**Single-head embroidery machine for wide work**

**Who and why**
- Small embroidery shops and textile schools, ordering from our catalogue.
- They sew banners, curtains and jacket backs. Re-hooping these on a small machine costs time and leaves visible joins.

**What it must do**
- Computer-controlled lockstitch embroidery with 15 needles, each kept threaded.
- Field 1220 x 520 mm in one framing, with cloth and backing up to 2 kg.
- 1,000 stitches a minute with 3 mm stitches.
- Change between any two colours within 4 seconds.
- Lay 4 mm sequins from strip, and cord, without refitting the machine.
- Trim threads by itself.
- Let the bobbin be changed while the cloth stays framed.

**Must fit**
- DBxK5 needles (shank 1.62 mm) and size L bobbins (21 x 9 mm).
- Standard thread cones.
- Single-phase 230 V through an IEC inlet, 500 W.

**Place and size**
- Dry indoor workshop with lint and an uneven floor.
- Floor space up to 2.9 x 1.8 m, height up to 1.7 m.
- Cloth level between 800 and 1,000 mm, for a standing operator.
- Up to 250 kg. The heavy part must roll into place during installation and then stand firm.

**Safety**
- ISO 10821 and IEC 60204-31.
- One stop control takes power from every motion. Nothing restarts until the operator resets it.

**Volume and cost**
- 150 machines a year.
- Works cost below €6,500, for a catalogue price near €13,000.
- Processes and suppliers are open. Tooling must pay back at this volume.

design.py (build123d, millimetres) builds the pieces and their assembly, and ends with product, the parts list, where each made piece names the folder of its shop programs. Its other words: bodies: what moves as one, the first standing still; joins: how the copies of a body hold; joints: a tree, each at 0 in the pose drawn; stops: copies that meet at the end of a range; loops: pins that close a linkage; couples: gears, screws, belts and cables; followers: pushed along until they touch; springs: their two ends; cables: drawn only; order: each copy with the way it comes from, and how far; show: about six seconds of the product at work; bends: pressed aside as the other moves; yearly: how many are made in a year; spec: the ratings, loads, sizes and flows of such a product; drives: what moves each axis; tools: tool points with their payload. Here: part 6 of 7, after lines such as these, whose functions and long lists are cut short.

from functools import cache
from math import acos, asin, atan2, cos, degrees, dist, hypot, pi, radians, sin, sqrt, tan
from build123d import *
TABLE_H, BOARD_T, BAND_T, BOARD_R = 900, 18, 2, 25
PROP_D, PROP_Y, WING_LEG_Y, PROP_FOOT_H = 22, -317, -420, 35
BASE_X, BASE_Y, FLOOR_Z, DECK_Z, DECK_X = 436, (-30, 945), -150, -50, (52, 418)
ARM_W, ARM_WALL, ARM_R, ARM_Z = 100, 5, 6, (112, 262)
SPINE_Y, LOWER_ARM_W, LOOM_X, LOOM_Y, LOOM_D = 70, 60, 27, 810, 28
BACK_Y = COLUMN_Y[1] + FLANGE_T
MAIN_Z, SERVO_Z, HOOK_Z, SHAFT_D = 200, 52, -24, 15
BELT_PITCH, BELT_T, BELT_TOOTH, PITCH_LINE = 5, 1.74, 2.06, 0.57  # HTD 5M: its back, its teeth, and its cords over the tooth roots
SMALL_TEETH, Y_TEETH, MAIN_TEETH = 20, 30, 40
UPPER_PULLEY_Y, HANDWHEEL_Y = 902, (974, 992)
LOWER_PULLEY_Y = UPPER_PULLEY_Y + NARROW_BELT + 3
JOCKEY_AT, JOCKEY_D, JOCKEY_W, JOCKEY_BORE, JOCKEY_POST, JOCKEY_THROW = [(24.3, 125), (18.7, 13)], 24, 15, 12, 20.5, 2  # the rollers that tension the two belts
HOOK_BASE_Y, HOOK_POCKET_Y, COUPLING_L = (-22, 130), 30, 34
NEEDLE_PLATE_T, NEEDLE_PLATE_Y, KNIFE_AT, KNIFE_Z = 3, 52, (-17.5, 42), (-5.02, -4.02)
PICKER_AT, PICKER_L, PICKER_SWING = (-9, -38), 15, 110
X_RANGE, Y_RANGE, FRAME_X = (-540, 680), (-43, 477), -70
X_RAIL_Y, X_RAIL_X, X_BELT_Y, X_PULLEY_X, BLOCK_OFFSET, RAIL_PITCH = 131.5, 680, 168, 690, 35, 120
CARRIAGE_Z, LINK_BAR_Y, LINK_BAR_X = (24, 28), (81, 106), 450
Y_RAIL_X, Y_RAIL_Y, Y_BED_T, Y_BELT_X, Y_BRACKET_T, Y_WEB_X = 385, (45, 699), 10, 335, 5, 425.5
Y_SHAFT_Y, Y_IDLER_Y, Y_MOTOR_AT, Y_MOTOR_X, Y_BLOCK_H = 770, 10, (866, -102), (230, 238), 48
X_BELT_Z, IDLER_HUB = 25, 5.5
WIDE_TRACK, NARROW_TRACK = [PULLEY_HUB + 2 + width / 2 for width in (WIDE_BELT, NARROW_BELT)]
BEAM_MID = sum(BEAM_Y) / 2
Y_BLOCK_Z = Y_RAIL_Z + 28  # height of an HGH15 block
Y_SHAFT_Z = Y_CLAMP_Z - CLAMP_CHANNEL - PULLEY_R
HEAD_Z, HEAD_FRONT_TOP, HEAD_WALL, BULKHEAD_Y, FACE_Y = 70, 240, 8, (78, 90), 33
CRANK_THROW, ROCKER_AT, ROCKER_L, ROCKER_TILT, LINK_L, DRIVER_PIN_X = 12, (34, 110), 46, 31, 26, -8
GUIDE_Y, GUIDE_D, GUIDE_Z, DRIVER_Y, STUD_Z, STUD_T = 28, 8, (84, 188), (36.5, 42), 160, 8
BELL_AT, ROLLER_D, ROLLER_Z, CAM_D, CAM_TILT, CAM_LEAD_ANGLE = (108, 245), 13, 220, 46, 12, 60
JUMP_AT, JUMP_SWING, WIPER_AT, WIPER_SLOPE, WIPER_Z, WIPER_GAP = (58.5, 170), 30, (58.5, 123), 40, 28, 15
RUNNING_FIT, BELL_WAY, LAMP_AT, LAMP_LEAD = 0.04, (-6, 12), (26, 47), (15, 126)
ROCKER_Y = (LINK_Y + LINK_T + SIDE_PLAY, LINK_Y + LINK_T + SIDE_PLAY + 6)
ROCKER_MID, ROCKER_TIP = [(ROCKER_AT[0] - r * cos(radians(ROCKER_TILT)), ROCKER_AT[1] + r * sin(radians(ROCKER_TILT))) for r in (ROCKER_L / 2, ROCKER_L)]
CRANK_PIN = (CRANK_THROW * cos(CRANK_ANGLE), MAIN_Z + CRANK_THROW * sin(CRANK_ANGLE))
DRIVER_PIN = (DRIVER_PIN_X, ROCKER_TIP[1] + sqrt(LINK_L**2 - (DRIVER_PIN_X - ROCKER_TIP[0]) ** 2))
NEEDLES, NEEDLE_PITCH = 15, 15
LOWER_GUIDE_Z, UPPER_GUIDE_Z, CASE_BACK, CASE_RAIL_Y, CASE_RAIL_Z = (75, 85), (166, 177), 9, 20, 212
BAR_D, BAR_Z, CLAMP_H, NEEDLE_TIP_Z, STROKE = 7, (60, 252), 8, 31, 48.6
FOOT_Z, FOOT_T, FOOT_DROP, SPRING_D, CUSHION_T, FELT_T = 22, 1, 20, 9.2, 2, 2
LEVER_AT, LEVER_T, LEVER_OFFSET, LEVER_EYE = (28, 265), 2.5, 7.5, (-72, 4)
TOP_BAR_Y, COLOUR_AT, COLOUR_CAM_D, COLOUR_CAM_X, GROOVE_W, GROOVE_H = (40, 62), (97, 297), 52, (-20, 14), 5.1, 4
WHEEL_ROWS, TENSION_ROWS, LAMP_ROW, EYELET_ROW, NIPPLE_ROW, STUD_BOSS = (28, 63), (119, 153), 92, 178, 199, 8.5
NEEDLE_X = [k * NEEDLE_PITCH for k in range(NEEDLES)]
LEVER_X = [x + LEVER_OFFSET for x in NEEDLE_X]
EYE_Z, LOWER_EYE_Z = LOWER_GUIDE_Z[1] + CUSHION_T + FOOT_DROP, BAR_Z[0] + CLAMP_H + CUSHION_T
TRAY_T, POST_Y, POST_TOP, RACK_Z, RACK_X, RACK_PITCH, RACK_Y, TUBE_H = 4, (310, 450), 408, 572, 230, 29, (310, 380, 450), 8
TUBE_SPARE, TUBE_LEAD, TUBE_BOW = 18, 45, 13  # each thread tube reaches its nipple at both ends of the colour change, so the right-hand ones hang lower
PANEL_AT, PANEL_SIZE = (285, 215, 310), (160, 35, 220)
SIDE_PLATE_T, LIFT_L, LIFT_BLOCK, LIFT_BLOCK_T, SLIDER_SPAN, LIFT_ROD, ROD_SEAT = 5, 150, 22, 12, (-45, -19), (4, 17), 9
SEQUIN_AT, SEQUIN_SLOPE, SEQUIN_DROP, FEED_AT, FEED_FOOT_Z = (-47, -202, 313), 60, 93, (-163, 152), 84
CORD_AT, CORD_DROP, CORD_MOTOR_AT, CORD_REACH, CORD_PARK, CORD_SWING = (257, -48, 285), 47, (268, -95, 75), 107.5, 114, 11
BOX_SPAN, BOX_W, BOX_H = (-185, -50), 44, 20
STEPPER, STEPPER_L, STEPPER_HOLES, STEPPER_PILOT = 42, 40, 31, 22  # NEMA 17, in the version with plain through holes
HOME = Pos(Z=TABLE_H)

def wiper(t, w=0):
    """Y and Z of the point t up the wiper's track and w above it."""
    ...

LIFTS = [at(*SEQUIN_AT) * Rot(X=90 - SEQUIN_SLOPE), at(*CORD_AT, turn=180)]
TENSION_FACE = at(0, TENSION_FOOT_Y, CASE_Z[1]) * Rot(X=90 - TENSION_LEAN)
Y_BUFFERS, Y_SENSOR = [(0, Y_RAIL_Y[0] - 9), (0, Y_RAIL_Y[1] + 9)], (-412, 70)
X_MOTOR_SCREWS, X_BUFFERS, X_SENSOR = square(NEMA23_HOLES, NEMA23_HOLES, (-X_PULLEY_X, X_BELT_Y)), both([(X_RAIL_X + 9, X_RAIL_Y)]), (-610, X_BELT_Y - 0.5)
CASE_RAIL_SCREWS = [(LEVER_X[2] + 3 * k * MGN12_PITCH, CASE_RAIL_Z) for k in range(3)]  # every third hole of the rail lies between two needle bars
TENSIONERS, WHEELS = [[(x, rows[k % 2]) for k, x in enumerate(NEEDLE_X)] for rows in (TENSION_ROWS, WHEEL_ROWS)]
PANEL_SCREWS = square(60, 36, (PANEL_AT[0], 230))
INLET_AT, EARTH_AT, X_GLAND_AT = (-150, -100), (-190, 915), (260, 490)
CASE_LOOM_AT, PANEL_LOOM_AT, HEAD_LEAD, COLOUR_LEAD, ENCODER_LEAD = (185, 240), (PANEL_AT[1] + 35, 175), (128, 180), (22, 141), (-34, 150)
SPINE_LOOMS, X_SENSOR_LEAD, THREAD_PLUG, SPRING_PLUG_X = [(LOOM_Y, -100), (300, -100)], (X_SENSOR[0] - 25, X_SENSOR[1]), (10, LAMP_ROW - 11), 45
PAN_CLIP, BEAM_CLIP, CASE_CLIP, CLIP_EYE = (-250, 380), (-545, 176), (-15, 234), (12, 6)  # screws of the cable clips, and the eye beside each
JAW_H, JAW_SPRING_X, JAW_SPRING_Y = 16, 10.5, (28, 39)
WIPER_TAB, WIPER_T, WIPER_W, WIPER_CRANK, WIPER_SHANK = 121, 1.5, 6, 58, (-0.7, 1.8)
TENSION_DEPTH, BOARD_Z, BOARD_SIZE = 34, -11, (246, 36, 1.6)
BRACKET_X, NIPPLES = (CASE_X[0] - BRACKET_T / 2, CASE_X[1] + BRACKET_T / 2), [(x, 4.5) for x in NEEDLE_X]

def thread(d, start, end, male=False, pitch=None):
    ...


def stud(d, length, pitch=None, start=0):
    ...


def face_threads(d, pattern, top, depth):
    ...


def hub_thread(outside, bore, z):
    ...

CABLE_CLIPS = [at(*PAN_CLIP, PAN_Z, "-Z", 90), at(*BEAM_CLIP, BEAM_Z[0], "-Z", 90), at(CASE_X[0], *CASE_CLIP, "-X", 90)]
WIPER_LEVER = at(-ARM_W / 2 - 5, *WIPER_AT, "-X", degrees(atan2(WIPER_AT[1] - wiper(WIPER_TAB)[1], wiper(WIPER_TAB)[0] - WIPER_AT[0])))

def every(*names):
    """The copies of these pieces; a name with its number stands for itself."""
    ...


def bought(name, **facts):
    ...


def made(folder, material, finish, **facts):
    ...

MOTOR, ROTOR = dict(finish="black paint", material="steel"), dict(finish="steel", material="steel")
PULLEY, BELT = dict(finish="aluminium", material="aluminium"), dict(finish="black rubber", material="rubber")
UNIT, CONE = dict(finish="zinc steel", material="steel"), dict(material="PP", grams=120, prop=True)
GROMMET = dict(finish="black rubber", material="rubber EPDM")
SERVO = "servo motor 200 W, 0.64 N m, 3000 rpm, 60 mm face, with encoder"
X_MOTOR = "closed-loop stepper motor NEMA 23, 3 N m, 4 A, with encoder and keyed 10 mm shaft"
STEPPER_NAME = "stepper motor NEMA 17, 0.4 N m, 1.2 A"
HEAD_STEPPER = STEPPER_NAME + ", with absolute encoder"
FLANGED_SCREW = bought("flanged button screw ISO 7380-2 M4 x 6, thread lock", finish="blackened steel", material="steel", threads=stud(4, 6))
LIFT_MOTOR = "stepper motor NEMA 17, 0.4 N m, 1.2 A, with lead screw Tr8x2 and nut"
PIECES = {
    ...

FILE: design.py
    "Roller spacer": bought("spacer sleeve 4.1 x 5.5 x 7", finish="steel", material="steel"),
    "Roller washer": bought("spacer ring 4.1 x 5.5 x 1.5", finish="steel", material="steel"),
    "Roller screw": bought("ISO7380 M4x20"),
    "Bell shaft": made("bell_shaft", "hardened shaft steel", "steel"),
    "Bell spacer": made("bell_spacer", "brass C360", "bronze"),
    "Bell crank screw": bought("ISO4026 M3x4"),
    "Crank": made("crank", "alloy steel 42CrMo4", "blackened steel"),
    "Crank screw": bought("cone-point set screw ISO 4027 M5 x 12", finish="blackened steel", material="steel", threads=stud(5, 9.5)),
    "Link pin": bought("ISO2338 6x12"),
    "Needle rod": made("needle_rod", "aluminium 7075-T6", "aluminium"),
    "Rocker": made("rocker", "steel C45", "blackened steel"),
    "Driver link": made("driver_link", "aluminium 7075-T6", "aluminium"),
    "Link bush": bought("sintered bronze bush 6 x 9 x 5", finish="bronze", material="sintered bronze"),
    "Rocker pin": bought("ISO2338 6x24"),
    "Rocker bush": bought("sintered bronze bush 6 x 9 x 16", finish="bronze", material="sintered bronze"),
    "Head face": made("head_face", "aluminium 6061-T6", "#1e1e20 aluminium"),
    "Head face screw": bought("ISO4762 M4x12"),
    "Head lid": made("head_lid", "steel DC01", "#e4e3dd paint"),
    "Head lid screw": bought("ISO7380 M3x6"),
    "Guide shaft": made("guide_shaft", "hardened shaft steel", "steel"),
    "Guide shaft screw": bought("ISO4026 M4x16"),
    "Driver": made("driver", "phosphor bronze", "bronze"),
    "Driver jaw": made("driver_jaw", "acetal (POM)", "black plastic"),
    "Jaw spring": made("jaw_spring", "spring steel", "steel"),
    "Jump motor": bought(HEAD_STEPPER, **MOTOR, grams=220),
    "Jump rotor": bought(HEAD_STEPPER, **ROTOR, grams=70),
    "Jump motor screw": bought("ISO4762 M3x45"),
    "Jump cam": made("jump_cam", "aluminium 6061-T6", "aluminium"),
    "Jump cam screw": bought("ISO4026 M3x5"),
    "Wiper blade": made("wiper_blade", "stainless steel 304", "steel"),
    "Wiper stud": bought("rivet stud 4 x 7, shank 3", finish="steel", material="steel", set=True),
    "Wiper guard": made("wiper_guard", "acetal (POM)", "#ddd8c0 plastic"),
    "Wiper guard screw": bought("ISO7380 M3x10"),
    "Wiper motor": bought(HEAD_STEPPER, **MOTOR, grams=220),
    "Wiper rotor": bought(HEAD_STEPPER, **ROTOR, grams=70),
    "Wiper motor spacer": bought("spacer sleeve 3.2 x 6 x 15", finish="blackened steel", material="steel"),
    "Wiper motor screw": bought("ISO4762 M3x60"),
    "Wiper lever": made("wiper_lever", "aluminium 6061-T6", "#1e1e20 aluminium"),
    "Wiper lever screw": bought("ISO4026 M3x4"),
    "Case block": bought("profile rail MGN12, tapped M4 from below, with MGN12C block", finish="steel", material="steel", grams=34, threads=face_threads(3, (20, 15), 13, 4.5)),
    "Case block screw": bought("ISO4762 M3x8"),
    "Lower guide": made("lower_guide", "aluminium 6061-T6", "#1e1e20 aluminium"),
    "Lower guide screw": bought("ISO4762 M4x20"),
    "Lever rail": made("lever_rail", "mild steel S235", "blackened steel"),
    "Lever rail screw": bought("ISO10642 M4x12"),
    "Work lamp": bought("LED work lamp 24 V 1 W", finish="white plastic", grams=6),
    "Work lamp screw": bought("ISO7380 M3x12"),
    # Back of the column
    "Bearing cap": made("bearing_cap", "aluminium 6061-T6", "aluminium"),
    "Bearing cap screw": bought("ISO4762 M4x20"),
    "Servo plate": made("servo_plate", "aluminium 6061-T6", "aluminium"),
    "Servo plate screw": bought("ISO4762 M5x25"),
    "Servo motor": bought(SERVO, **MOTOR, grams=800),
    "Servo rotor": bought(SERVO, **ROTOR, grams=300),
    "Servo screw": bought("ISO4762 M5x12"),
    "Servo pulley": bought("twin timing pulley HTD 5M, 20 teeth, 9 wide, bore 14 with keyway", **PULLEY, grams=46, threads=hub_thread(24, 14, 3.5)),
    "Main pulley": bought("timing pulley HTD 5M, 40 teeth, 9 wide, bore 15", **PULLEY, grams=105),
    "Hook pulley": bought("timing pulley HTD 5M, 20 teeth, 9 wide, bore 15", **PULLEY, grams=27),
    "Servo pulley screw": bought("ISO4026 M4x4"),
    "Column pulley pin": bought("spring pin ISO 8752 3 x 24", finish="blackened steel", material="spring steel"),
    "Main belt": bought("toothed belt HTD 450-5M, 9 wide", **BELT, grams=15),
    "Hook belt": bought("toothed belt HTD 255-5M, 9 wide", **BELT, grams=9),
    "Jockey post": made("jockey_post", "free-cutting steel 11SMnPb30", "blackened steel"),
    "Jockey roller": bought("belt tension roller 24 x 15 with ball bearings, bore 12", finish="steel", material="steel", grams=32),
    "Jockey washer": bought("large washer ISO 7093 M5", finish="zinc steel", material="steel"),
    "Jockey screw": bought("ISO4762 M5x45"),
    "Belt cover": made("belt_cover", "steel DC01", "#e4e3dd paint"),
    "Belt cover lid": made("belt_cover_lid", "steel DC01", "#e4e3dd paint"),
    "Belt cover floor": made("belt_cover_floor", "steel DC01", "#e4e3dd paint"),
    "Encoder nut": bought("CLINCH M3"),
    "Belt cover screw": bought("ISO7380 M4x8"),
    "Encoder grommet": bought("cable grommet 6 x 10 x 1.5", **GROMMET),
    "Shaft encoder": bought("hollow-shaft encoder, 1000 pulses and index, bore 15", finish="black plastic", grams=70),
    "Encoder hub": bought("hollow-shaft encoder, 1000 pulses and index, bore 15", finish="aluminium", material="aluminium", grams=20, threads=hub_thread(24, SHAFT_D, 23.5)),
    "Encoder screw": bought("ISO7380 M3x6"),
    "Handwheel": made("handwheel", "aluminium 6061-T6", "#1e1e20 aluminium"),
    "Shaft end screw": bought("ISO4026 M4x5"),
    # Colour change
    "Colour bracket": made("colour_bracket", "aluminium 6061-T6", "aluminium"),
    "Colour bracket screw": bought("ISO4762 M5x20"),
    "Colour cam": made("colour_cam", "alloy steel 42CrMo4", "blackened steel"),
    "Colour cam journal": bought("ISO2338 8x26"),
    "Colour cam screw": bought("ISO4026 M4x5"),
    "Colour bearing outer": bought("BEARING 608"),
    "Colour bearing inner": bought("BEARING 608"),
    "Colour motor": bought(STEPPER_NAME + ", with multi-turn absolute encoder and two shaft ends", **MOTOR, grams=220),
    "Colour rotor": bought(STEPPER_NAME + ", with multi-turn absolute encoder and two shaft ends", **ROTOR, grams=75),
    "Colour motor screw": bought("ISO4762 M3x45"),
    "Colour cover": made("colour_cover", "ABS", "#e4e3dd plastic"),
    "Colour cover screw": bought("ISO7380 M4x8"),
    "Colour knob": bought("hand knob 28, bore 5", finish="black plastic", grams=12, threads=hub_thread(16, 5, 4)),
    "Colour knob screw": bought("ISO4026 M4x5"),
    # Needle case
    "Case rail": bought("profile rail MGN12, tapped M4 from below, with MGN12C block", finish="blackened steel", material="steel", grams=255, threads=[thread(4, (0, x, 0), (0, x, 8)) for x, _ in CASE_RAIL_SCREWS]),
    "Needle case": made("needle_case", "aluminium A356", "#e4e3dd paint"),
    "Case rail screw": bought("ISO4762 M4x16"),
    "Colour rack": made("colour_rack", "alloy steel 42CrMo4", "blackened steel"),
    "Colour rack screw": bought("ISO10642 M3x16"),
    "Stud guide": made("stud_guide", "steel DC01", "blackened steel"),
    "Stud guide screw": bought("ISO7380 M3x8"),
    "Holder pad": bought("hook-and-loop tape, self-adhesive, 7 x 230", finish="black fabric", material="fabric", grams=1),
    "Guide strip": made("guide_strip", "acetal (POM)", "black plastic"),
    "Guide strip screw": bought("ISO10642 M3x16"),
    "Needle bar": made("needle_bar", "bearing steel 100Cr6", "steel"),
    "Bar stud": made("bar_stud", "steel C45", "blackened steel"),
    "Bar stud screw": bought("ISO4026 M4x5"),
    "Bar cushion": bought("ORING 7x2"),
    "Foot cushion": bought("rubber washer 7.1 x 11 x 2", finish="black rubber", material="rubber NBR"),
    "Oil felt": made("oil_felt", "felt", "#e6e0d0 fabric"),
    "Presser foot": made("presser_foot", "case-hardening steel 16MnCr5", "chrome"),
    "Open foot": made("open_foot", "case-hardening steel 16MnCr5", "chrome"),
    "Presser spring": made("presser_spring", "spring steel", "steel"),
    "Return spring": made("return_spring", "spring steel", "steel"),
    "Bar cap screw": FLANGED_SCREW,
    "Needle clamp": made("needle_clamp", "free-cutting steel 11SMnPb30", "chrome"),
    "Needle": bought("needle DBxK5, size 80", finish="chrome", material="steel"),
    "Needle screw": bought("ISO4026 M3x8"),
    "Take-up lever": made("take_up_lever", "steel C45", "chrome"),
    "Lever spacer": made("lever_spacer", "acetal (POM)", "#ddd8c0 plastic"),
    "Lever collar": made("lever_collar", "brass C360", "brass"),
    "Lever collar screw": bought("ISO4026 M3x4"),
    "Left end spacer": made("left_end_spacer", "acetal (POM)", "#ddd8c0 plastic"),
    "Right end spacer": made("right_end_spacer", "acetal (POM)", "#ddd8c0 plastic"),
    "Lever shaft": made("lever_shaft", "hardened shaft steel", "steel"),
    "Lever shaft screw": bought("ISO4026 M3x10"),
    "Face plate": made("face_plate", "steel DC01", "#e4e3dd paint"),
    "Face plate screw": bought("ISO7380 M3x8"),
    "Thread guide": made("thread_guide", "stainless steel 304", "chrome"),
    "Thread guide screw": bought("ISO7380 M3x8"),
    "Lever cover": made("lever_cover", "ABS", "#e4e3dd plastic"),
    "Lever cover screw": bought("ISO7380 M3x8"),
    "Tension bracket": made("tension_bracket", "aluminium 6061-T6", "#e4e3dd paint"),
    "Tension bracket screw": bought("ISO7380 M4x12"),
    "Tension base": made("tension_base", "ABS", "#e4e3dd plastic"),
    "Tube nipple": bought("socket for thread tube 3", finish="white plastic", material="ABS", grams=0.5),
    "Tension base screw": bought("ISO7380 M3x10"),
    "Tensioner": bought("thread tensioner with check spring", finish="dark grey plastic", grams=14, threads=stud(4, 9, -0.7)),
    "Thread wheel": bought("rotary thread tensioner", finish="white plastic", grams=7, threads=stud(4, 9, -0.7)),
    "Thread board": made("thread_board", "FR4", "green plastic"),
    "Thread board screw": bought("TAPPING 2.2x6.5"),
    "Tension back": made("tension_back", "steel DC01", "#e4e3dd paint"),
    "Tension back screw": bought("ISO7380 M3x6"),
    "Tension grommet": bought("cable grommet 6 x 10 x 1", **GROMMET),
    # Attachments
    "Lift block": made("lift_block", "aluminium 6061-T6", "#1e1e20 aluminium"),
    "Lift rod": bought("hardened guide rod 6 x 144", finish="chrome", material="steel"),
    "Cord lift stop": bought("spacer sleeve 6.2 x 10 x 46", finish="black plastic", material="PA6"),
    "Lift slider": made("lift_slider", "acetal (POM)", "#5a463c plastic"),
    "Lift motor": bought(LIFT_MOTOR, **MOTOR, grams=220),
    "Lift screw": bought(LIFT_MOTOR, **ROTOR, grams=115),
    "Lift nut": bought(LIFT_MOTOR, finish="brass", material="brass", grams=13),
    "Lift nut screw": bought("ISO7380 M3x10"),
    "Lift motor screw": bought("ISO4762 M3x45"),
    "Lift block screw": bought("ISO10642 M4x12"),
    "Carrier screw": bought("ISO10642 M4x12"),
    "Sequin plate": made("sequin_plate", "aluminium 6061-T6", "aluminium"),
    "Cord plate": made("cord_plate", "aluminium 6061-T6", "aluminium"),
    "Side plate screw": bought("ISO4762 M5x12"),
    "Feed carrier": made("feed_carrier", "aluminium 6061-T6", "aluminium"),
    "Feed foot": made("feed_foot", "aluminium 6061-T6", "aluminium"),
    "Feed foot screw": bought("ISO4762 M4x12"),
    "Sequin cutter": made("sequin_cutter", "spring steel", "steel", flexible=True),
    "Cutter screw": bought("ISO7380 M3x6"),
    "Strip brake": made("strip_brake", "spring steel", "steel", flexible=True),
    "Strip brake screw": bought("ISO7380 M3x6"),
    "Feed motor": bought(STEPPER_NAME + ", two shaft ends", **MOTOR, grams=220),
    "Feed rotor": bought(STEPPER_NAME + ", two shaft ends", **ROTOR, grams=72),
    "Feed motor screw": bought("ISO4762 M3x45"),
    "Feed knob": bought("hand knob 26, bore 5", finish="aluminium", material="aluminium", grams=13, threads=hub_thread(26, 5, 4.5)),
    "Feed knob screw": bought("ISO4026 M4x8"),
    "Feed lever": made("feed_lever", "alloy steel 42CrMo4", "blackened steel"),
    "Feed lever screw": bought("ISO4026 M3x5"),
    "Feed pawl": bought("spring wire 0.8 x 25, pointed", finish="steel", material="spring steel", flexible=True),
    "Feed stop": bought("ISO2338 4x35"),
    "Reel spindle": made("reel_spindle", "acetal (POM)", "#ddd8c0 plastic"),
    "Reel spindle screw": bought("ISO7380 M5x16"),
    "Reel flange": made("reel_flange", "ABS", "#2a2a2a plastic"),
    "Sequin roll": bought("roll of sequin strip, 4 mm", finish="#1c0f12 plastic", material="PET", grams=90, prop=True),
    "Reel retainer": bought("knurled thumb screw M5 x 10", finish="black plastic", grams=6, threads=stud(5, 10)),
    "Cord carrier": made("cord_carrier", "aluminium 6061-T6", "aluminium"),
    "Cord foot": made("cord_foot", "aluminium 6061-T6", "aluminium"),
    "Cord foot screw": bought("ISO4762 M4x12"),
    "Cord motor": bought(STEPPER_NAME, **MOTOR, grams=220),
    "Cord rotor": bought(STEPPER_NAME, **ROTOR, grams=70),
    "Cord motor screw": bought("ISO4762 M3x45"),
    "Cord guide": made("cord_guide", "aluminium 6061-T6", "aluminium"),
    "Cord guide screw": bought("ISO4026 M3x5"),
    "Cord guide stop": bought("ISO2338 4x20"),
    "Spool post": made("spool_post", "mild steel S235", "zinc steel"),
    "Spool post screw": bought("ISO7380 M4x10"),
    "Spool rod": bought("ROD M8x165"),
    "Spool nut": bought("ISO4032 M8"),
    "Spool disc": made("spool_disc", "aluminium 6061-T6", "aluminium"),
    "Spool sleeve": bought("spacer sleeve 8.4 x 12 x 85", finish="aluminium", material="aluminium"),
    "Cord spool": bought("spool of cord", finish="black fabric", material="card", grams=45, prop=True),
    "Driver box": made("driver_box", "PA12", "#e4e3dd plastic"),
    "Driver box screw": bought("ISO7380 M4x10"),
    "Attachment board": made("attachment_board", "FR4", "green plastic"),
    "Attachment board screw": bought("TAPPING 2.2x6.5"),
    "Driver box lid": made("driver_box_lid", "ABS", "#e4e3dd plastic"),
    "Box lid screw": bought("TAPPING 2.9x9.5"),
    # Table
    "Table runner": made("table_runner", "mild steel S235", "#e4e3dd paint"),
    "Table tie": made("table_tie", "mild steel S235", "#e4e3dd paint"),
    "Table bearer": made("table_bearer", "mild steel S235", "#e4e3dd paint"),
    "Bearer screw": bought("ISO7380 M6x12"),
    "Table prop": made("table_prop", "aluminium 6061-T6", "aluminium"),
    "Prop screw": bought("ISO4762 M8x16"),
    "Prop foot": bought("levelling foot M8, 60 across", finish="black rubber", material="steel", grams=70, threads=stud(8, 28, start=PROP_FOOT_H + 16)),
    "Prop lock nut": bought("ISO4032 M8"),
    "Table top": made("table_top", "plywood", "#d2d3d0 plastic"),
    "Bobbin cover": made("bobbin_cover", "stainless steel 304", "steel"),
    "Table edge band": bought("ABS edge band 18 x 2, from the roll", finish="#2a2622 plastic", material="ABS", grams=85),
    "Table wing": made("table_wing", "plywood", "#d2d3d0 plastic"),
    "Wing edge band": bought("ABS edge band 18 x 2, from the roll", finish="#2a2622 plastic", material="ABS", grams=100),
    "Table screw": bought("TAPPING 4.2x16"),
    # X beam and frame
    "Beam": made("beam", "aluminium 6063-T6", "aluminium"),
    "Beam screw": bought("ISO4762 M5x10"),
    "X rail": bought("profile rail MGN15 with MGN15H block", finish="steel", material="steel", grams=1440),
    "X rail screw": bought("ISO4762 M3x10"),
    "X block": bought("profile rail MGN15 with MGN15H block", finish="steel", material="steel", grams=92, threads=face_threads(3, (25, 25), 16, 4.5)),
    "X buffer": bought("rubber buffer 16 x 16, M5", finish="black rubber", material="rubber", grams=6, threads=stud(5, 5)),
    "X home sensor": bought("inductive home switch 24 V, side sensing", finish="black plastic", grams=8, threads=stud(5, 5)),
    "Sensor grommet": bought("cable grommet 5 x 8 x 5", **GROMMET),
    "X motor": bought(X_MOTOR, **MOTOR, grams=1050),
    "X motor rotor": bought(X_MOTOR, **ROTOR, grams=400),
    "X motor screw": bought("ISO4762 M4x10"),
    "X pulley": bought("timing pulley HTD 5M, 20 teeth, 15 wide, bore 10 with keyway", **PULLEY, grams=42, threads=hub_thread(24, 10, 3.5)),
    "X pulley screw": bought("ISO4026 M4x6"),
    "X belt": bought("toothed belt HTD 2860-5M, 15 wide", **BELT, grams=160),
    "X idler washer": bought("large washer ISO 7093 M8, 300 HV", finish="zinc steel", material="steel"),
    "X idler nut": bought("ISO4035 M8"),
    "X carriage": made("x_carriage", "mild steel S235", "zinc steel"),
    "X carriage screw": bought("ISO4762 M3x8"),
    "X belt block": made("x_belt_block", "mild steel S235", "zinc steel"),
    "X belt block screw": bought("ISO4762 M3x20"),
    "X clamp screw": bought("ISO7380 M4x10"),
    "Beam cover": made("beam_cover", "aluminium 6063-T6", "aluminium"),
    "Beam cover screw": bought("ISO10642 M3x8"),
    "Beam cap": made("beam_cap", "ABS", "black plastic"),
    "Beam cap screw": bought("ISO7380 M4x10"),
    "Frame back rail": made("frame_back_rail", "aluminium 6063-T6", "aluminium"),
    "Frame front rail": made("frame_front_rail", "aluminium 6063-T6", "aluminium"),
    "Frame side rail": made("frame_side_rail", "aluminium 6063-T6", "aluminium"),
    "Corner key": made("corner_key", "aluminium 6061-T6", "aluminium"),
    "Corner screw": bought("ISO7380 M4x8"),
    "Link bar": made("link_bar", "aluminium 6061-T6", "#1e1e20 aluminium"),
    "Link bar screw": bought("ISO10642 M4x16"),
    "Frame screw": bought("ISO4762 M5x12"),
    "Cloth": bought("cloth with backing", finish="#f1f1ee fabric", material="fabric", grams=200, prop=True),
    "Cloth clip": made("cloth_clip", "PVC", "#6a6cc0 plastic", flexible=True),
    "Short cloth clip": made("short_cloth_clip", "PVC", "#6a6cc0 plastic", flexible=True),
    # Thread stand and panel
    "Cone tray": made("cone_tray", "aluminium 6061-T6", "#e4e3dd paint"),
    "Cone pin": made("cone_pin", "aluminium 6061-T6", "aluminium"),
    "Cone pin screw": bought("ISO10642 M4x12"),
    "Cone pin knob": bought("thumb screw M4 x 12", finish="black plastic", grams=6, threads=stud(4, 12)),
    "Post stud": bought("ISO4026 M6x20"),
    "Rack post": made("rack_post", "free-cutting steel 11SMnPb30", "chrome"),
    "Rack collar": made("rack_collar", "free-cutting steel 11SMnPb30", "chrome"),
    "Rack rod": made("rack_rod", "free-cutting steel 11SMnPb30", "chrome"),
    "Rack rod screw": bought("ISO4026 M4x8"),
    "Rack spine": made("rack_spine", "aluminium 6061-T6", "aluminium"),
    "Rack spine screw": bought("ISO10642 M5x16"),
    "Rack bar": made("rack_bar", "aluminium 6063-T6", "aluminium"),
    "Rack bar screw": bought("ISO7380 M4x8"),
    "Pre-tensioner": bought("thread pre-tensioner", finish="black plastic", grams=7, threads=stud(4, 4)),
    "Red cone": bought("cone of thread", finish="#d8281e fabric", **CONE),
    "Black cone": bought("cone of thread", finish="#161414 fabric", **CONE),
    "Blue cone": bought("cone of thread", finish="#1e90b0 fabric", **CONE),
    "Pink cone": bought("cone of thread", finish="#c05a6e fabric", **CONE),
    "Violet cone": bought("cone of thread", finish="#6e3a8c fabric", **CONE),
    "Green cone": bought("cone of thread", finish="#173a2c fabric", **CONE),
    "Orange cone": bought("cone of thread", finish="#ee7a40 fabric", **CONE),
    "Cream spool": bought("spool of bobbin thread", finish="#e6dac2 fabric", **CONE),
    "Tan cone": bought("cone of thread", finish="#9a7450 fabric", **CONE),
    "White cone": bought("cone of thread", finish="#ecebe8 fabric", **CONE),
    "Panel arm": made("panel_arm", "mild steel S235", "#e4e3dd paint"),
    "Panel arm screw": bought("ISO4762 M5x10"),
    "Touch panel": bought("8 inch touch panel 24 V with USB and network", finish="white plastic", grams=950, threads=[thread(4, (x - PANEL_AT[0], 0, z - PANEL_AT[2]), (x - PANEL_AT[0], -8, z - PANEL_AT[2])) for x, z in PANEL_SCREWS] + [thread(16, (0, -PANEL_SIZE[1] / 2, PANEL_SIZE[2] / 2), (0, -PANEL_SIZE[1] / 2, PANEL_SIZE[2] / 2 - 22), pitch=1)]),
    "Panel screw": bought("ISO4762 M4x12"),
    "Stop button": bought("emergency stop button 16 mm, latching, two closed contacts", finish="red plastic", grams=20, threads=stud(16, 20, 1)),
}

GUIDE_CUSHIONS, CLAMP_CUSHIONS = every("Foot cushion")[:NEEDLES], every("Foot cushion")[NEEDLES:]
BODIES = {
    "frame": ["Base pan-1"],
    "beam": every("Y block", *every("Idler axle")[2:], "Y bracket", "Y bracket screw", "Belt clamp-1", "Belt clamp-2", "Belt cap", "Belt clamp screw",
        "Cable clip-2", "Cable clip screw-2", "Beam", "Beam screw", "X rail", "X rail screw", "X buffer", "X home sensor", "Sensor grommet", "X motor", "X motor screw", "X belt",
        "X idler washer", "X idler nut", "Beam cover", "Beam cover screw", "Beam cap", "Beam cap screw"),
    "cross shaft": every("Y bearing inner", "Cross shaft", "Y pulley", "Y reducer pulley", "Y pulley pin"),
    "y rotor": every("Y motor rotor", "Y motor pulley", "Y motor pulley screw"),
    "right idler": every("Idler-1"),
    "left idler": every("Idler-2"),
    "x idler": every(*every("Idler")[2:]),
    "carriage": every(*every("Belt clamp")[2:], "X clamp screw", "X block", "X carriage", "X carriage screw", "X belt block", "X belt block screw", "Frame back rail",
        "Frame front rail", "Frame side rail", "Corner key", "Corner screw", "Link bar", "Link bar screw", "Frame screw", "Cloth", "Cloth clip", "Short cloth clip"),
    "hook": every("Hook bearing inner", "Hook spindle", "Coupling", "Coupling screw", "Rotary hook", "Hook screw", "Lower shaft", *every("Shaft bearing inner")[2:], "Hook pulley",
        "Column pulley pin-2"),
    "picker": every("Picker rotor", "Picker", "Picker screw"),
    "knife": every("Knife rotor", "Knife hub", "Knife hub screw", "Moving knife"),
    "main": every("Shaft bearing inner-1", "Shaft bearing inner-2", "Main shaft", "Take-up cam", "Take-up cam screw", "Crank", "Crank screw", "Link pin-1", "Main pulley",
        "Column pulley pin-1", "Encoder hub", "Handwheel", "Shaft end screw"),
    "bell": every("Bell crank", "Roller spacer", "Roller bearing inner", "Roller bearing outer", "Cam roller", "Roller washer", "Roller screw", "Bell shaft", "Bell crank screw"),
    "rocker": every("Link pin-2", "Link pin-3", "Rocker", "Rocker pin"),
    "driver": every(*every("Link pin")[3:], "Driver", "Jaw spring"),
    "rod": every("Needle rod", "Link bush-1", "Link bush-2"),
    "link": every("Driver link", "Link bush-3", "Link bush-4"),
    "jaw": every("Driver jaw"),
    "jump": every("Jump rotor", "Jump cam", "Jump cam screw"),
    "wiper": every("Wiper blade", "Wiper stud"),
    "wiper lever": every("Wiper rotor", "Wiper lever", "Wiper lever screw"),
    "servo": every("Servo rotor", "Servo pulley", "Servo pulley screw"),
    "main jockey": every("Jockey roller-1"),
    "hook jockey": every("Jockey roller-2"),
    "colour cam": every("Colour cam", "Colour cam journal", "Colour cam screw", "Colour bearing inner", "Colour rotor", "Colour knob", "Colour knob screw"),
    "case": every("Case rail", "Needle case", "Case rail screw", "Colour rack", "Colour rack screw", "Stud guide", "Stud guide screw", "Guide strip", "Guide strip screw",
        *every("Needle bar")[1:], *every("Bar stud")[1:], *every("Bar stud screw")[1:], "Bar cushion", "Presser foot", *every("Open foot")[1:], "Presser spring", "Return spring",
        *GUIDE_CUSHIONS, *CLAMP_CUSHIONS[1:],
        *every("Bar cap screw")[1:], *every("Needle clamp")[1:], *every("Needle")[1:], *every("Needle screw")[1:],
        "Lever spacer", "Lever collar", "Lever collar screw", "Left end spacer", "Right end spacer", "Lever shaft", "Lever shaft screw", "Holder pad", "Oil felt", "Cable clip-3", "Cable clip screw-3", "Face plate", "Face plate screw",
        "Thread guide", "Thread guide screw", "Lever cover", "Lever cover screw", "Tension bracket", "Tension bracket screw", "Tension base", "Tube nipple", "Tension base screw",
        "Tensioner", "Thread wheel", "Thread board", "Thread board screw", "Tension back", "Tension back screw", "Tension grommet", "Lift block", "Lift rod", "Cord lift stop",
        "Lift motor", "Lift motor screw", "Lift block screw", "Sequin plate", "Cord plate", "Side plate screw", "Reel spindle", "Reel spindle screw", "Reel flange",
        "Sequin roll", "Reel retainer", "Spool post", "Spool post screw", "Spool rod", "Spool nut", "Spool disc", "Spool sleeve", "Cord spool", "Driver box", "Driver box screw",
        "Attachment board", "Attachment board screw", "Driver box lid", "Box lid screw"),
    "needle": every("Needle bar-1", "Bar stud-1", "Bar stud screw-1", "Bar cap screw-1", "Needle clamp-1", "Needle-1", "Needle screw-1"),
    "foot": every("Open foot-1", CLAMP_CUSHIONS[0]),
    **{f"lever {k}": [copy] for k, copy in enumerate(every("Take-up lever"), 1)},
    "sequin slide": every("Lift slider-1", "Lift nut-1", "Lift nut screw-1", "Lift nut screw-2", "Carrier screw-1", "Carrier screw-2", "Feed carrier", "Feed foot", "Feed foot screw",
        "Sequin cutter", "Cutter screw", "Strip brake", "Strip brake screw", "Feed motor", "Feed motor screw", "Feed stop"),
    "cord slide": every(*every("Lift slider")[1:], *every("Lift nut")[1:], *every("Lift nut screw")[2:], *every("Carrier screw")[2:], "Cord carrier", "Cord foot", "Cord foot screw",
        "Cord motor", "Cord motor screw", "Cord guide stop"),
    "sequin screw": every("Lift screw-1"),
    "cord screw": every(*every("Lift screw")[1:]),
    "feed lever": every("Feed rotor", "Feed knob", "Feed knob screw", "Feed lever", "Feed lever screw", "Feed pawl"),
    "cord guide": every("Cord rotor", "Cord guide", "Cord guide screw"),
    "x rotor": every("X motor rotor", "X pulley", "X pulley screw"),
}

X, Y, Z = [1, 0, 0], [0, 1, 0], [0, 0, 1]
LEFT, FRONT, DOWN = [-1, 0, 0], [0, -1, 0], [0, 0, -1]
SEQUIN_UP = [0, -cos(radians(SEQUIN_SLOPE)), sin(radians(SEQUIN_SLOPE))]
LEVER_PLAY = 1
WIPER_OUT = [0, -cos(radians(WIPER_SLOPE)), -sin(radians(WIPER_SLOPE))]


def spot(x, y, z):
    return [x, y, z + TABLE_H]


def joint(name, kind, base, moves, where, axis, travel=None):
    return {"name": name, "type": kind, "on": base, "moves": moves, "at": spot(*where), "axis": axis, **({"range": list(travel)} if travel else {})}


def in_head(centre):
    return (centre[0], ROCKER_Y[0], centre[1])


JOINTS = [
    joint("y", "slide", "frame", "beam", (0, BEAM_MID, Y_BLOCK_Z), Y, Y_RANGE),
    joint("x", "slide", "beam", "carriage", (FRAME_X, X_RAIL_Y, CARRIAGE_Z[0]), X, X_RANGE),
    joint("cross shaft", "hinge", "frame", "cross shaft", (0, Y_SHAFT_Y, Y_SHAFT_Z), X),
    joint("y rotor", "hinge", "frame", "y rotor", (Y_MOTOR_X[0], *Y_MOTOR_AT), X),
    joint("right idler", "hinge", "frame", "right idler", (Y_BELT_X, Y_IDLER_Y, Y_SHAFT_Z), X),
    joint("left idler", "hinge", "frame", "left idler", (-Y_BELT_X, Y_IDLER_Y, Y_SHAFT_Z), X),
    joint("x rotor", "hinge", "beam", "x rotor", (-X_PULLEY_X, X_BELT_Y, X_BELT_Z), Z),
    joint("x idler", "hinge", "beam", "x idler", (X_PULLEY_X, X_BELT_Y, X_BELT_Z), Z),
    joint("main shaft", "hinge", "frame", "main", (0, BULKHEAD_Y[0], MAIN_Z), Y),
    joint("servo", "hinge", "frame", "servo", (0, BACK_Y, SERVO_Z), Y),
    joint("hook", "hinge", "frame", "hook", (0, HOOK_POCKET_Y, HOOK_Z), Y),
    *[joint(name, "hinge", "frame", name, (x, y + NARROW_TRACK, z), Y) for name, (x, z), y in zip(("main jockey", "hook jockey"), JOCKEY_AT, (UPPER_PULLEY_Y, LOWER_PULLEY_Y))],
    joint("rod", "hinge", "main", "rod", in_head(CRANK_PIN), Y),
    joint("rocker", "hinge", "frame", "rocker", in_head(ROCKER_AT), Y),
    joint("link", "hinge", "rocker", "link", in_head(ROCKER_TIP), Y),
    joint("driver", "slide", "frame", "driver", (0, GUIDE_Y, STUD_Z), Z, (-STROKE - 0.3, 0.1)),
    joint("jaw", "hinge", "driver", "jaw", (0, GUIDE_Y, STUD_Z), Z, (0, 32)),
    joint("jump", "hinge", "frame", "jump", (-ARM_W / 2, *JUMP_AT), LEFT, (0, JUMP_SWING)),
    joint("bell crank", "hinge", "frame", "bell", (0, *BELL_AT), X, (-16, 6)),
    # A trim: the picker rises, the knife cuts while the take-up is at its top and has drawn its slack, the shaft turns back to 0, and the wiper takes the end to the holder
    joint("picker", "hinge", "frame", "picker", (LOWER_ARM_W / 2, *PICKER_AT), LEFT, (0, PICKER_SWING)),
    joint("wiper lever", "hinge", "frame", "wiper lever", (-ARM_W / 2, *WIPER_AT), LEFT, (0, 46)),
    joint("wiper", "slide", "frame", "wiper", (-ARM_W / 2, *wiper(70)), WIPER_OUT, (0, 31)),
    joint("knife", "hinge", "frame", "knife", (*KNIFE_AT, KNIFE_Z[0]), Z, (0, 32)),
    joint("colour", "slide", "frame", "case", (0, CASE_RAIL_Y, CASE_RAIL_Z), X, (-NEEDLE_X[-1], 0)),
    joint("colour cam", "hinge", "frame", "colour cam", (0, *COLOUR_AT), X, (0, 360 * (NEEDLES - 1))),
    joint("needle", "slide", "case", "needle", (0, 0, STUD_Z), Z, (-STROKE - 0.3, 0)),
    joint("presser foot", "slide", "case", "foot", (0, 0, EYE_Z), Z, (-FOOT_DROP, 0)),
    joint("take-up 1", "hinge", "case", "lever 1", (LEVER_X[0], *LEVER_AT), X, (-20, 33)),
    # The other levers swing as far when their turn comes, but stand idle here, where the lever rail leaves them only their play
    *[joint(f"take-up {k}", "hinge", "case", f"lever {k}", (LEVER_X[k - 1], *LEVER_AT), X, (-LEVER_PLAY, LEVER_PLAY)) | {"holds_by": [f"Take-up lever-{k}", "Lever rail-1"]} for k in range(2, NEEDLES + 1)],
    joint("sequin lift", "slide", "case", "sequin slide", SEQUIN_AT, SEQUIN_UP, (-SEQUIN_DROP, 0)),
    joint("sequin screw", "hinge", "case", "sequin screw", SEQUIN_AT, SEQUIN_UP),
    joint("sequin feed", "hinge", "sequin slide", "feed lever", (0, *FEED_AT), X, (0, 5)),
    joint("cord lift", "slide", "case", "cord slide", CORD_AT, Z, (-CORD_DROP, 0)),
    joint("cord screw", "hinge", "case", "cord screw", CORD_AT, Z),
    joint("cord guide", "hinge", "cord slide", "cord guide", CORD_MOTOR_AT, Z, (0, CORD_SWING)) | {"after": {"cord lift": -CORD_DROP}},
]
LOOPS = [{"between": ["rod", "rocker"], "at": spot(*in_head(ROCKER_MID)), "axis": Y}, {"between": ["link", "driver"], "at": spot(*in_head(DRIVER_PIN)), "axis": Y},
         {"between": ["wiper lever", "wiper"], "type": "slot", "at": spot(-ARM_W / 2 - 6.5, *wiper(WIPER_TAB)), "axis": X, "along": list(Plane(WIPER_LEVER).x_dir)}]
COUPLES = [
    {"follows": "servo", "drive": "main shaft", "ratio": MAIN_TEETH / SMALL_TEETH, "between": ["Servo pulley-1", "Main pulley-1"], "belt": "Main belt-1"},
    {"follows": "hook", "drive": "servo", "between": ["Hook pulley-1", "Servo pulley-1"], "belt": "Hook belt-1"},
    {"follows": "main jockey", "drive": "servo", "between": ["Jockey roller-1", "Servo pulley-1"], "belt": "Main belt-1", "crossed": True},
    {"follows": "hook jockey", "drive": "servo", "between": ["Jockey roller-2", "Servo pulley-1"], "belt": "Hook belt-1", "crossed": True},
    {"follows": "cross shaft", "drive": "y", "ratio": -360 / (SMALL_TEETH * BELT_PITCH), "between": ["Y pulley-1", "Belt clamp-1"], "belt": "Y belt-1"},
    {"follows": "y rotor", "drive": "cross shaft", "between": ["Y motor pulley-1", "Y reducer pulley-1"], "belt": "Y motor belt-1"},
    {"follows": "right idler", "drive": "cross shaft", "between": ["Idler-1", "Y pulley-1"], "belt": "Y belt-1"},
    {"follows": "left idler", "drive": "cross shaft", "between": ["Idler-2", "Y pulley-2"], "belt": "Y belt-2"},
    {"follows": "x rotor", "drive": "x", "ratio": 360 / (SMALL_TEETH * BELT_PITCH), "between": ["X pulley-1", "Belt clamp-3"], "belt": "X belt-1"},
    {"follows": "x idler", "drive": "x rotor", "between": ["Idler-3", "X pulley-1"], "belt": "X belt-1"},
    {"follows": "colour", "drive": "colour cam", "ratio": -NEEDLE_PITCH / 360, "between": ["Colour rack-1", "Colour cam-1"]},
    {"follows": "sequin screw", "drive": "sequin lift", "ratio": -180, "between": ["Lift screw-1", "Lift nut-1"], "unit": True},
    {"follows": "cord screw", "drive": "cord lift", "ratio": -180, "between": ["Lift screw-2", "Lift nut-2"], "unit": True},
]
FOLLOWERS = [
    {"joint": "jaw", "between": ["Driver jaw-1", "Jump cam-1"], "toward": -1},
    {"joint": "needle", "between": ["Bar stud-1", "Driver jaw-1"], "pushed": True},
    {"joint": "presser foot", "between": [CLAMP_CUSHIONS[0], "Needle clamp-1"], "toward": -1},
    {"joint": "bell crank", "between": ["Cam roller-1", "Take-up cam-1", "Take-up cam-2"], "pushed": True},
    {"joint": "take-up 1", "between": ["Take-up lever-1", "Bell crank-1"], "pushed": True},
]
STOPS = [{"joint": "presser foot", "at": -FOOT_DROP, "between": ["Open foot-1", GUIDE_CUSHIONS[0]]}, {"joint": "needle", "at": 0, "between": ["Bar stud-1", "Bar cushion-1"]},
         {"joint": "jaw", "at": 0, "between": ["Driver jaw-1", "Driver-1"]}]
SPRINGS = [{"copy": "Return spring-1", "from": ["case", spot(0, 0, UPPER_GUIDE_Z[1])], "to": ["needle", spot(0, 0, BAR_Z[1])]},
           {"copy": "Presser spring-1", "from": ["foot", spot(0, 0, EYE_Z + FOOT_T)], "to": ["needle", spot(0, 0, STUD_Z - STUD_T / 2)]},
           {"copy": "Jaw spring-1", "from": ["jaw", spot(JAW_SPRING_X, JAW_SPRING_Y[0], STUD_Z)], "to": ["driver", spot(JAW_SPRING_X, JAW_SPRING_Y[1], STUD_Z)]}]


def drive(name, fixed, moving, rated, peak, speed):
    return {"joint": name, "by": [fixed, moving], "rated": rated, "peak": peak, "speed": speed, "brake": False}


DRIVES = [
    drive("main shaft", "Servo motor-1", "Servo rotor-1", 1.27, 3.8, 7200),
    drive("y", "Y motor-1", "Y motor rotor-1", 350, 580, 300),
    drive("x", "X motor-1", "X motor rotor-1", 120, 180, 300),
    drive("colour cam", "Colour motor-1", "Colour rotor-1", 0.25, 0.4, 1800),
    drive("picker", "Picker motor-1", "Picker rotor-1", 0.012, 0.02, 1800),
    drive("sequin lift", "Lift motor-1", "Lift screw-1", 150, 300, 30),
    drive("cord lift", "Lift motor-2", "Lift screw-2", 150, 300, 30),
    *[drive(name, f"{piece} motor-1", f"{piece} rotor-1", 0.25, 0.4, 1800) for name, piece in (("jump", "Jump"), ("wiper lever", "Wiper"), ("knife", "Knife"), ("sequin feed", "Feed"), ("cord guide", "Cord"))],
]


def joined(how, *pairs):
    return [[a, b, how] for a, b in pairs]


def each(how, name, other):
    """Joins every copy of a piece to one copy, or to the copies of another piece in turn."""
    firsts, others = every(name), every(other)
    return [[copy, others[k * len(others) // len(firsts)], how] for k, copy in enumerate(firsts)]


CONE_NAMES = [name for name in PIECES if name.endswith(" cone")] + ["Cream spool"]
# The welds are MIG fillets; the seats of head, hook base, rails and rear bearings are cut after welding.
# Screws in metal on the head, the needle case, the beam and all shafts go in with medium thread lock.
JOINS = [
    *each("weld", "Foot plate", "Stand leg"),
    *[[f"Stand cross rail-{k + 1}", f"Stand leg-{k % 2 + 1 + side}", "weld"] for k in range(4) for side in (0, 2)],
    *[[f"Stand side rail-{k + 1}", f"Stand leg-{k % 2 * 2 + end}", "weld"] for k in range(4) for end in (1, 2)],
    *[[copy, "Base pan-1", "weld"] for copy in every("Base front", "Base back", "Spine", "Rail bed", "Block pad", "Deck post", "Y motor plate")],
    *joined("weld", ("Column-1", "Spine-1"), ("Lower arm-1", "Spine-1"), ("Arm-1", "Column-1"), ("Arm flange-1", "Arm-1"), ("Back plate-1", "Arm-1"), ("Back plate-1", "Column-1")),

    *each("weld", "Belt cover lid", "Belt cover"), *each("weld", "Belt cover floor", "Belt cover"), *each("press", "Encoder nut", "Belt cover"), *each("press", "Mains plug", "Mains inlet"),
    *[[tie, runner, "weld"] for tie in every("Table tie") for runner in every("Table runner")],
    *each("weld", "Table bearer", "Table runner-2"),
    *each("glue", "Table edge band", "Table top"), *each("glue", "Wing edge band", "Table wing"),
    *each("press", "Y bearing outer", "Y bearing block"), *each("press", "Y bearing inner", "Cross shaft"),
    *each("press", "Hook bearing outer", "Hook base"), *each("press", "Hook bearing inner", "Hook spindle"),
    *joined("press", *zip(every("Shaft bearing outer"), every("Head", "Bearing cap")), *zip(every("Shaft bearing inner"), every("Main shaft", "Main shaft", "Lower shaft"))),
    *joined("press", *zip(every("Link pin"), every("Crank", "Rocker", "Rocker", "Driver")), *zip(every("Link bush"), every("Needle rod", "Needle rod", "Driver link", "Driver link"))),
    *joined("press", ("Rocker pin-1", "Rocker-1"), ("Rocker bush-1", "Head-1"), ("Roller bearing outer-1", "Cam roller-1")), *each("press", "Head dowel", "Arm flange"),
    *joined("press", *zip(every("Column pulley pin"), every("Main shaft", "Lower shaft")), *zip(every("Column pulley pin"), every("Main pulley", "Hook pulley"))),
    *each("glue", "Holder pad", "Stud guide"), *each("glue", "Oil felt", "Needle case"),
    *joined("glue", *zip(CLAMP_CUSHIONS, every("Open foot-1", "Presser foot", "Open foot-2"))), *each("rests", "Bobbin cover", "Table top"),
    *joined("press", ("Colour cam journal-1", "Colour cam-1"), ("Colour bearing inner-1", "Colour cam journal-1"), ("Colour bearing outer-1", "Colour bracket-1")),
    *each("press", "Y pulley pin", "Cross shaft"), *joined("press", *zip(every("Y pulley pin"), every("Y pulley", "Y reducer pulley"))),
    *each("stake", "Wiper stud", "Wiper blade"), *each("press", "Feed stop", "Feed carrier"), *each("press", "Cord guide stop", "Cord foot"),
    *each("glue", "Feed pawl", "Feed lever"), *each("glue", "Tube nipple", "Tension base"),
    *each("snap", "Sensor grommet", "Beam"), *each("snap", "Tension grommet", "Tension back"), *each("snap", "Head grommet", "Head"),
    *each("snap", "Colour grommet", "Head"), *each("snap", "Encoder grommet", "Belt cover"),
    *joined("snap", *zip(every("Loom grommet"), 6 * ["Spine-1"] + 2 * ["Arm-1"])),
    *[[f"Lift rod-{rod}", f"Lift block-{(rod + 1) // 2 * 2 - end}", "press"] for rod in range(1, 5) for end in (0, 1)],
    *joined("snap", *zip(every("Cloth clip", "Short cloth clip"), 4 * ["Frame back rail-1"] + 4 * ["Frame front rail-1"] + 2 * every("Frame side rail"))),
    *[[cone, "Cone tray-1", "rests"] for cone in every(*CONE_NAMES)],
]

# Supply rails
#   Mains, 90-240 V, 6.3 A: inlet with switch and fuse -> control supply, and through two poles of the contactor -> motor supply and servo drive. Earth: lug on the base pan.
#   36 V, 9.7 A: motor supply -> X and Y drives.    24 V, 6.5 A: control supply -> the controller's logic -> panel, sensors, work lamp, contactor coil.
#   24 V stepper rail, 5 A of that: control supply -> third pole of the contactor -> the controller's stepper outputs, and on the case loom to both attachment boards.
#   5 V, 0.5 A: controller -> shaft encoder and thread board. The attachment boards make their own from the stepper rail.
# Drivers and inputs
#   Servo motor with encoder: servo drive, 5 A peak, servo cable.    X and Y motors with encoders: X and Y drives, 7 A peak, X and Y cables.
#   Jump, wiper, colour and knife steppers, 1.2 A, and picker, 0.6 A: the controller's five outputs; head loom, knife cable and picker cable.
#   Lift, feed and cord steppers, 1.2 A: the two attachment boards, on the case loom. Thread board: case loom; it reads the check spring of the needle in use only.
#   Lift, feed and cord steppers find their zero against the top block and the two stop pins.
#   Shaft encoder, the head steppers' encoders, X and Y home switches: inputs of the controller.
# Stop button, on the panel cable
#   Its first contact lies in series with the contactor's coil, so it cuts all twelve drives; its second is an input of the controller.
#   The coil holds itself over the auxiliary contact: after the button is released, nothing has power until the panel's reset key is pressed.
def cable(d, *stations, finish="black rubber"):
    """Stations are points, with their heights from the table top; a body's name holds for the points after it."""
    body, way = "frame", []
    for station in stations:
        if isinstance(station, str):
            body = station
        else:
            way.append((body, Vector(*spot(*station))))
    legs = [(b - a).normalized() for (_, a), (_, b) in zip(way, way[1:])]
    return {"d": d, "finish": finish, "through": [[body, list(p), list((before + after).normalized())] for (body, p), before, after in zip(way, legs[:1] + legs, legs + legs[-1:])]}


def local(frame, *points):
    return [tuple((HOME.inverse() * frame * Pos(*p)).position) for p in points]


def up_the_column(dy, dz, side=1):
    """From the controller along the spine, into it, and past the servo up into the arm."""
    x, y, z = side * LOOM_X, LOOM_Y + dy, SPINE_LOOMS[0][1] + dz
    return [(90, 330 + dy, z - 18), (78 + dy, 360, z - 8), (78 + dy, 400, z), (78 + dy, 460, z), (78 + dy, y - 110, z), (78 + dy, y - 50, z), (73 + dy, y - 15, z), (57, y, z), (43, y, z),
            (x + 4, y, z + 14), (x, y, -65), (x, y, -40), *[(side * 37, y, beside) for beside in (10, 50, 84)], (side * 30, y, 108), (x, y, 125), (x, y - 40, 160)]


def box_port(k, end, side):
    """Into a driver box from outside."""
    z, out = BOX_SPAN[end], 2 * end - 1
    return local(LIFTS[k], *[(8 - LIFT_BLOCK - BOX_H, side * 12, z + out * reach) for reach in (14, 0, -10)])


def box_lead(k, *points):
    """Inside a driver box, through heights above its floor, Y and Z."""
    return local(LIFTS[k], *[(-LIFT_BLOCK - h, y, z) for h, y, z in points])


def spring_wire(pin, *studs):
    """From a pin of the thread board's plug to the check springs of these tensioners."""
    x, (u, _) = SPRING_PLUG_X + 2.5 * pin, studs[0]
    tags = [(u, v + (1.3 if len(studs) > 1 else -1.3), -STUD_BOSS - 1.2) for u, v in studs]
    return cable(1, "case", *local(TENSION_FACE, (x, THREAD_PLUG[1], BOARD_Z - 9), (x, THREAD_PLUG[1] + 4, -25), (x, THREAD_PLUG[1] + 9, -25), (u, 103, -25), (u, 108, -25), *tags), finish="red rubber")


def through_clip(k, way):
    return local(CABLE_CLIPS[k], *[(CLIP_EYE[0], way * y, CLIP_EYE[1]) for y in (-8, 8)])


def thread_tube(hole, x):
    """It is cut for the further end of the colour change, sags by what it has to spare, and comes into its nipple over a bow."""
    seat_end, mouth = [Vector(spot(hole, RACK_Y[0] - y, RACK_Z + TUBE_H)) for y in (10, 14)]
    nipple = Plane(TENSION_FACE * Pos(x, NIPPLE_ROW + 15, NIPPLES[0][1]))
    up, back, top = nipple.y_dir, -nipple.z_dir, nipple.origin
    crest = top + (up + back) * TUBE_BOW
    bow = Edge.make_tangent_arc(crest, -back, top)
    length = max((top - mouth - Vector(shift, 0, 0)).length for shift in (0, NEEDLE_X[-1])) + TUBE_SPARE - bow.length
    leads = (mouth - Vector(0, TUBE_LEAD, 0), crest + back * TUBE_LEAD)
    loops = (Edge.make_bezier(mouth, leads[0], (leads[0] + leads[1]) / 2 - Vector(0, 0, sag), leads[1], crest) for sag in range(0, 400, 2))
    loop = next(loop for loop in loops if loop.length >= length)
    stations = [("frame", seat_end, loop % 0), *[("frame" if share < 0.5 else "case", loop @ share, loop % share) for share in (0, 0.15, 0.45, 0.8)],
                *[("case", bow @ share, bow % share) for share in (0, 0.5, 1)], ("case", top - up * 3, -up)]
    return {"d": 3, "finish": "white plastic", "through": [[body, list(where), list(way)] for body, where, way in stations]}


GREY, SIGNAL = dict(finish="grey rubber"), 4
INLET_BACK = (INLET_AT[0], BASE_Y[1] - 30, INLET_AT[1])
TENSION_PORT = local(TENSION_FACE, *[(*THREAD_PLUG, z) for z in (-60, -TENSION_DEPTH, BOARD_Z - 5)])
HEAD_LOOM = [*up_the_column(4, 0), (0, 560, 165), (-22, 260, 170)]
CASE_LOOM = [(-22, 205, 222), (-28, CASE_LOOM_AT[0] + 2, CASE_LOOM_AT[1] - 2), *[(x, *CASE_LOOM_AT) for x in (-38, -56, -76, -84)], (-108, 168, 237), (-125, 130, 222), (-138, 112, 175), (-128, 85, 150), "case", (-112, 10, 178),
             (-78, 6, 208), (-46, 10, 221), *through_clip(2, 1), (-33, -48, 229)]
TO_SEQUIN = [(-80, -115, 265), (-88, -170, 290), (-83, -186, 278)]
CABLES = [
    # Mains and supplies
    cable(7, *[(INLET_AT[0] - 9, BASE_Y[1] + y, INLET_AT[1]) for y in (-16, 20, 50, 60)], (-155, 1045, -150), (-150, 1050, -260), (-120, 1040, -800), (-40, 1040, 4 - TABLE_H), (60, 1040, 4 - TABLE_H), (200, 1040, 4 - TABLE_H)),
    cable(2.5, (-160, 915, -108), (-165, 895, -122), (-180, 895, -144), (EARTH_AT[0] + 3, EARTH_AT[1] - 4, FLOOR_Z + 1), finish="green rubber"),
    cable(6, INLET_BACK, (-158, 885, -102), (-185, 865, -108), (-217, 865, -110), **GREY),
    cable(6, (-138, 915, -100), (-125, 860, -88), (-90, 790, -80), (-78, 730, -80), (-78, 600, -80), (-90, 540, -110), (-100, 485, -130), (-121, 470, -135), **GREY),
    cable(6, (-232, 830, -102), (-228, 770, -92), (-220, 715, -112), **GREY),
    cable(6, (-250, 830, -102), (-259, 785, -92), (-260, 720, -92), (-260, 560, -102), (-260, 440, -110), (-260, 330, -117), (-250, 262, -125), (-228, 240, -125), **GREY),
    cable(6, (-112, 265, -115), (-65, 295, -104), (-45, 295, -104), (50, 295, -104), (66, 330, -130), (75, 420, -138), (132, 460, -138), finish="red rubber"),
    cable(6, (132, 530, -135), (110, 545, -135), (110, 595, -135), (132, 610, -135), finish="red rubber"),
    cable(5, (-121, 370, -132), (-85, 325, -112), (-55, 305, -104), (50, 305, -104), (90, 305, -120), finish="red rubber"),
    cable(5, (-218, 470, -135), (-250, 490, -135), (-270, 545, -135), (-272, 760, -135), (-276, 815, -132), (-262, 845, -125), finish="red rubber"),
    cable(5, (-262, 875, -125), (-284, 850, -132), (-282, 800, -141), (-268, 560, -143), (-262, 480, -143), (-240, 335, -141), (-200, 310, -138), (-110, 296, -102), (-55, 292.5, -95.5), (55, 292.5, -95.5),
          (75, 275, -105), (90, 262, -120), finish="red rubber"),
    # Drives
    cable(5, (90, 285, -114), (55, 300, -94), (-55, 300, -94), (-78, 340, -94), (-80, 540, -100), (-120, 600, -115), **GREY),
    cable(SIGNAL, (-200, 715, -108), (-200, 770, -90), (-222, 830, -98), **GREY),
    cable(SIGNAL, (195, 340, -130), (195, 431, -135), **GREY), cable(SIGNAL, (228, 340, -130), (228, 580, -135), (208, 620, -135), **GREY),
    cable(9, (170, 709, -128), (160, 740, -105), (150, 775, -88), (140, 822, -88)),
    cable(8, (-120, 695, -115), (-80, 718, -98), (-78, LOOM_Y - 45, -98), (-70, LOOM_Y - 10, -100), (-56, LOOM_Y + 4, -102), (-42, LOOM_Y + 4, -99), (-LOOM_X, LOOM_Y + 4, -72), (-LOOM_X, LOOM_Y + 4, -35),
          (-20, LOOM_Y + 4, 0), (-14, LOOM_Y + 4, SERVO_Z - 26)),
    cable(8, (208, 490, -130), (X_GLAND_AT[0] - 22, X_GLAND_AT[1], -112), (*X_GLAND_AT, -130), (*X_GLAND_AT, -150), (*X_GLAND_AT, -180), (*X_GLAND_AT, -192), (225, 480, -225), (150, 455, -200), (-100, 380, -165),
          *through_clip(0, 1), (-295, 366, -185), (-312, 355, -270), (-400, 290, -440), "beam", (-485, 190, -270), (-492, 166, -50), (-510, 164, -12), *through_clip(1, 1),
          (-595, 160, -15), (-630, 156, -60), (28.5 - X_PULLEY_X, 156, -80)),
    cable(3, "beam", (28.5 - X_PULLEY_X, X_SENSOR[1], -45), (X_SENSOR[0] - 28, X_SENSOR[1], -25), (*X_SENSOR_LEAD, -2), (*X_SENSOR_LEAD, 9), (X_SENSOR[0] - 18, X_SENSOR[1], 16), (X_SENSOR[0] - 6, X_SENSOR[1], 16)),
    cable(3, (Y_SENSOR[0], Y_SENSOR[1] - 6, -143), (-411, 20, -143), (-405, -8, -143), (-385, -19, -143), *[(x, -23.5, -138) for x in (-350, -325, -300, -280)], *[(x, -19, -143) for x in (-240, 0, 50)], (85, -5, -143), (120, 70, -141), (130, 120, -138)),
    cable(5, (KNIFE_AT[0] + STEPPER / 2, KNIFE_AT[1], -80), (70, 52, -100), (110, 120, -125)),
    cable(3, (LOWER_ARM_W / 2 + 12, PICKER_AT[0], PICKER_AT[1] - 10), (44, -6, -70), (70, 40, -108), (118, 120, -125)),
    cable(SIGNAL, *up_the_column(-5, -4, -1)[:-1], *[(ENCODER_LEAD[0], y, ENCODER_LEAD[1]) for y in (840, 880, 930, BASE_Y[1] + 2)], (-28, 960, 168), (-14, 956, 184)),
    cable(6, *up_the_column(-6, 2), (28, 620, 164), (28, 340, 170), (28, 280, 174), (33, 253, 175), (41, *PANEL_LOOM_AT), (58, *PANEL_LOOM_AT), (76, *PANEL_LOOM_AT), (95, *PANEL_LOOM_AT), (200, 230, 165), (250, 200, 175), (255, 198, 200)),
    # The head loom, and the case loom that hangs in a loop beside the head: a spiral wrap each, and the cables in it
    cable(11, *HEAD_LOOM, (-26, 160, 168)),
    cable(5, *HEAD_LOOM, (-26, 160, 168), (-30, 136, 176), (-50, 128, 180), (-72, 116, 182), (-74, JUMP_AT[0] + STEPPER / 2, 178)),
    cable(5, *HEAD_LOOM, (-26, 160, 168), (-32, 134, 174), (-50, 128, 177), (-66, 123, 174), (-86, 112, 150), (-88, 100, 128), (-88, WIPER_AT[0] + STEPPER / 2, 123)),
    cable(5, *HEAD_LOOM, (-18, 175, 168), (15, 148, 172), (22, 141, 205), (*COLOUR_LEAD, 250), (*COLOUR_LEAD, 275), (38, 134, 295), (50, COLOUR_AT[0] + STEPPER / 2, 297)),
    cable(2.5, *HEAD_LOOM, (-18, 175, 165), (8, 135, 150), *[(LAMP_LEAD[0], y, LAMP_LEAD[1]) for y in (100, 90, 78)], (15, 68, 112), (24, 58, 88), (*LAMP_AT, HEAD_Z + 7), (*LAMP_AT, HEAD_Z)),
    cable(10, HEAD_LOOM[-1], *CASE_LOOM, *TO_SEQUIN),
    cable(SIGNAL, *HEAD_LOOM, *CASE_LOOM, *TO_SEQUIN, *box_port(0, 1, 1)[1:], *box_lead(0, (11, 5, -73))),
    cable(SIGNAL, *HEAD_LOOM, *CASE_LOOM, (-44, -48, 255), (-50, -10, 285), (-52, 35, 305), (-45, 66, 330), *TENSION_PORT),
    cable(SIGNAL, *HEAD_LOOM, *CASE_LOOM, (-48, -50, 255), (-55, -10, 285), (-57, 38, 305), (-47, 72, 330), (10, 90, 352), (120, 92, 350), (235, 88, 335), (268, 62, 315), (288, 10, 290), (292, -50, 275),
          *box_port(1, 1, 1), *box_lead(1, (11, 5, -73))),
    *[spring_wire(k, centre) for k, centre in enumerate(TENSIONERS)], spring_wire(NEEDLES, *TENSIONERS[::2], *TENSIONERS[-2::-2]),
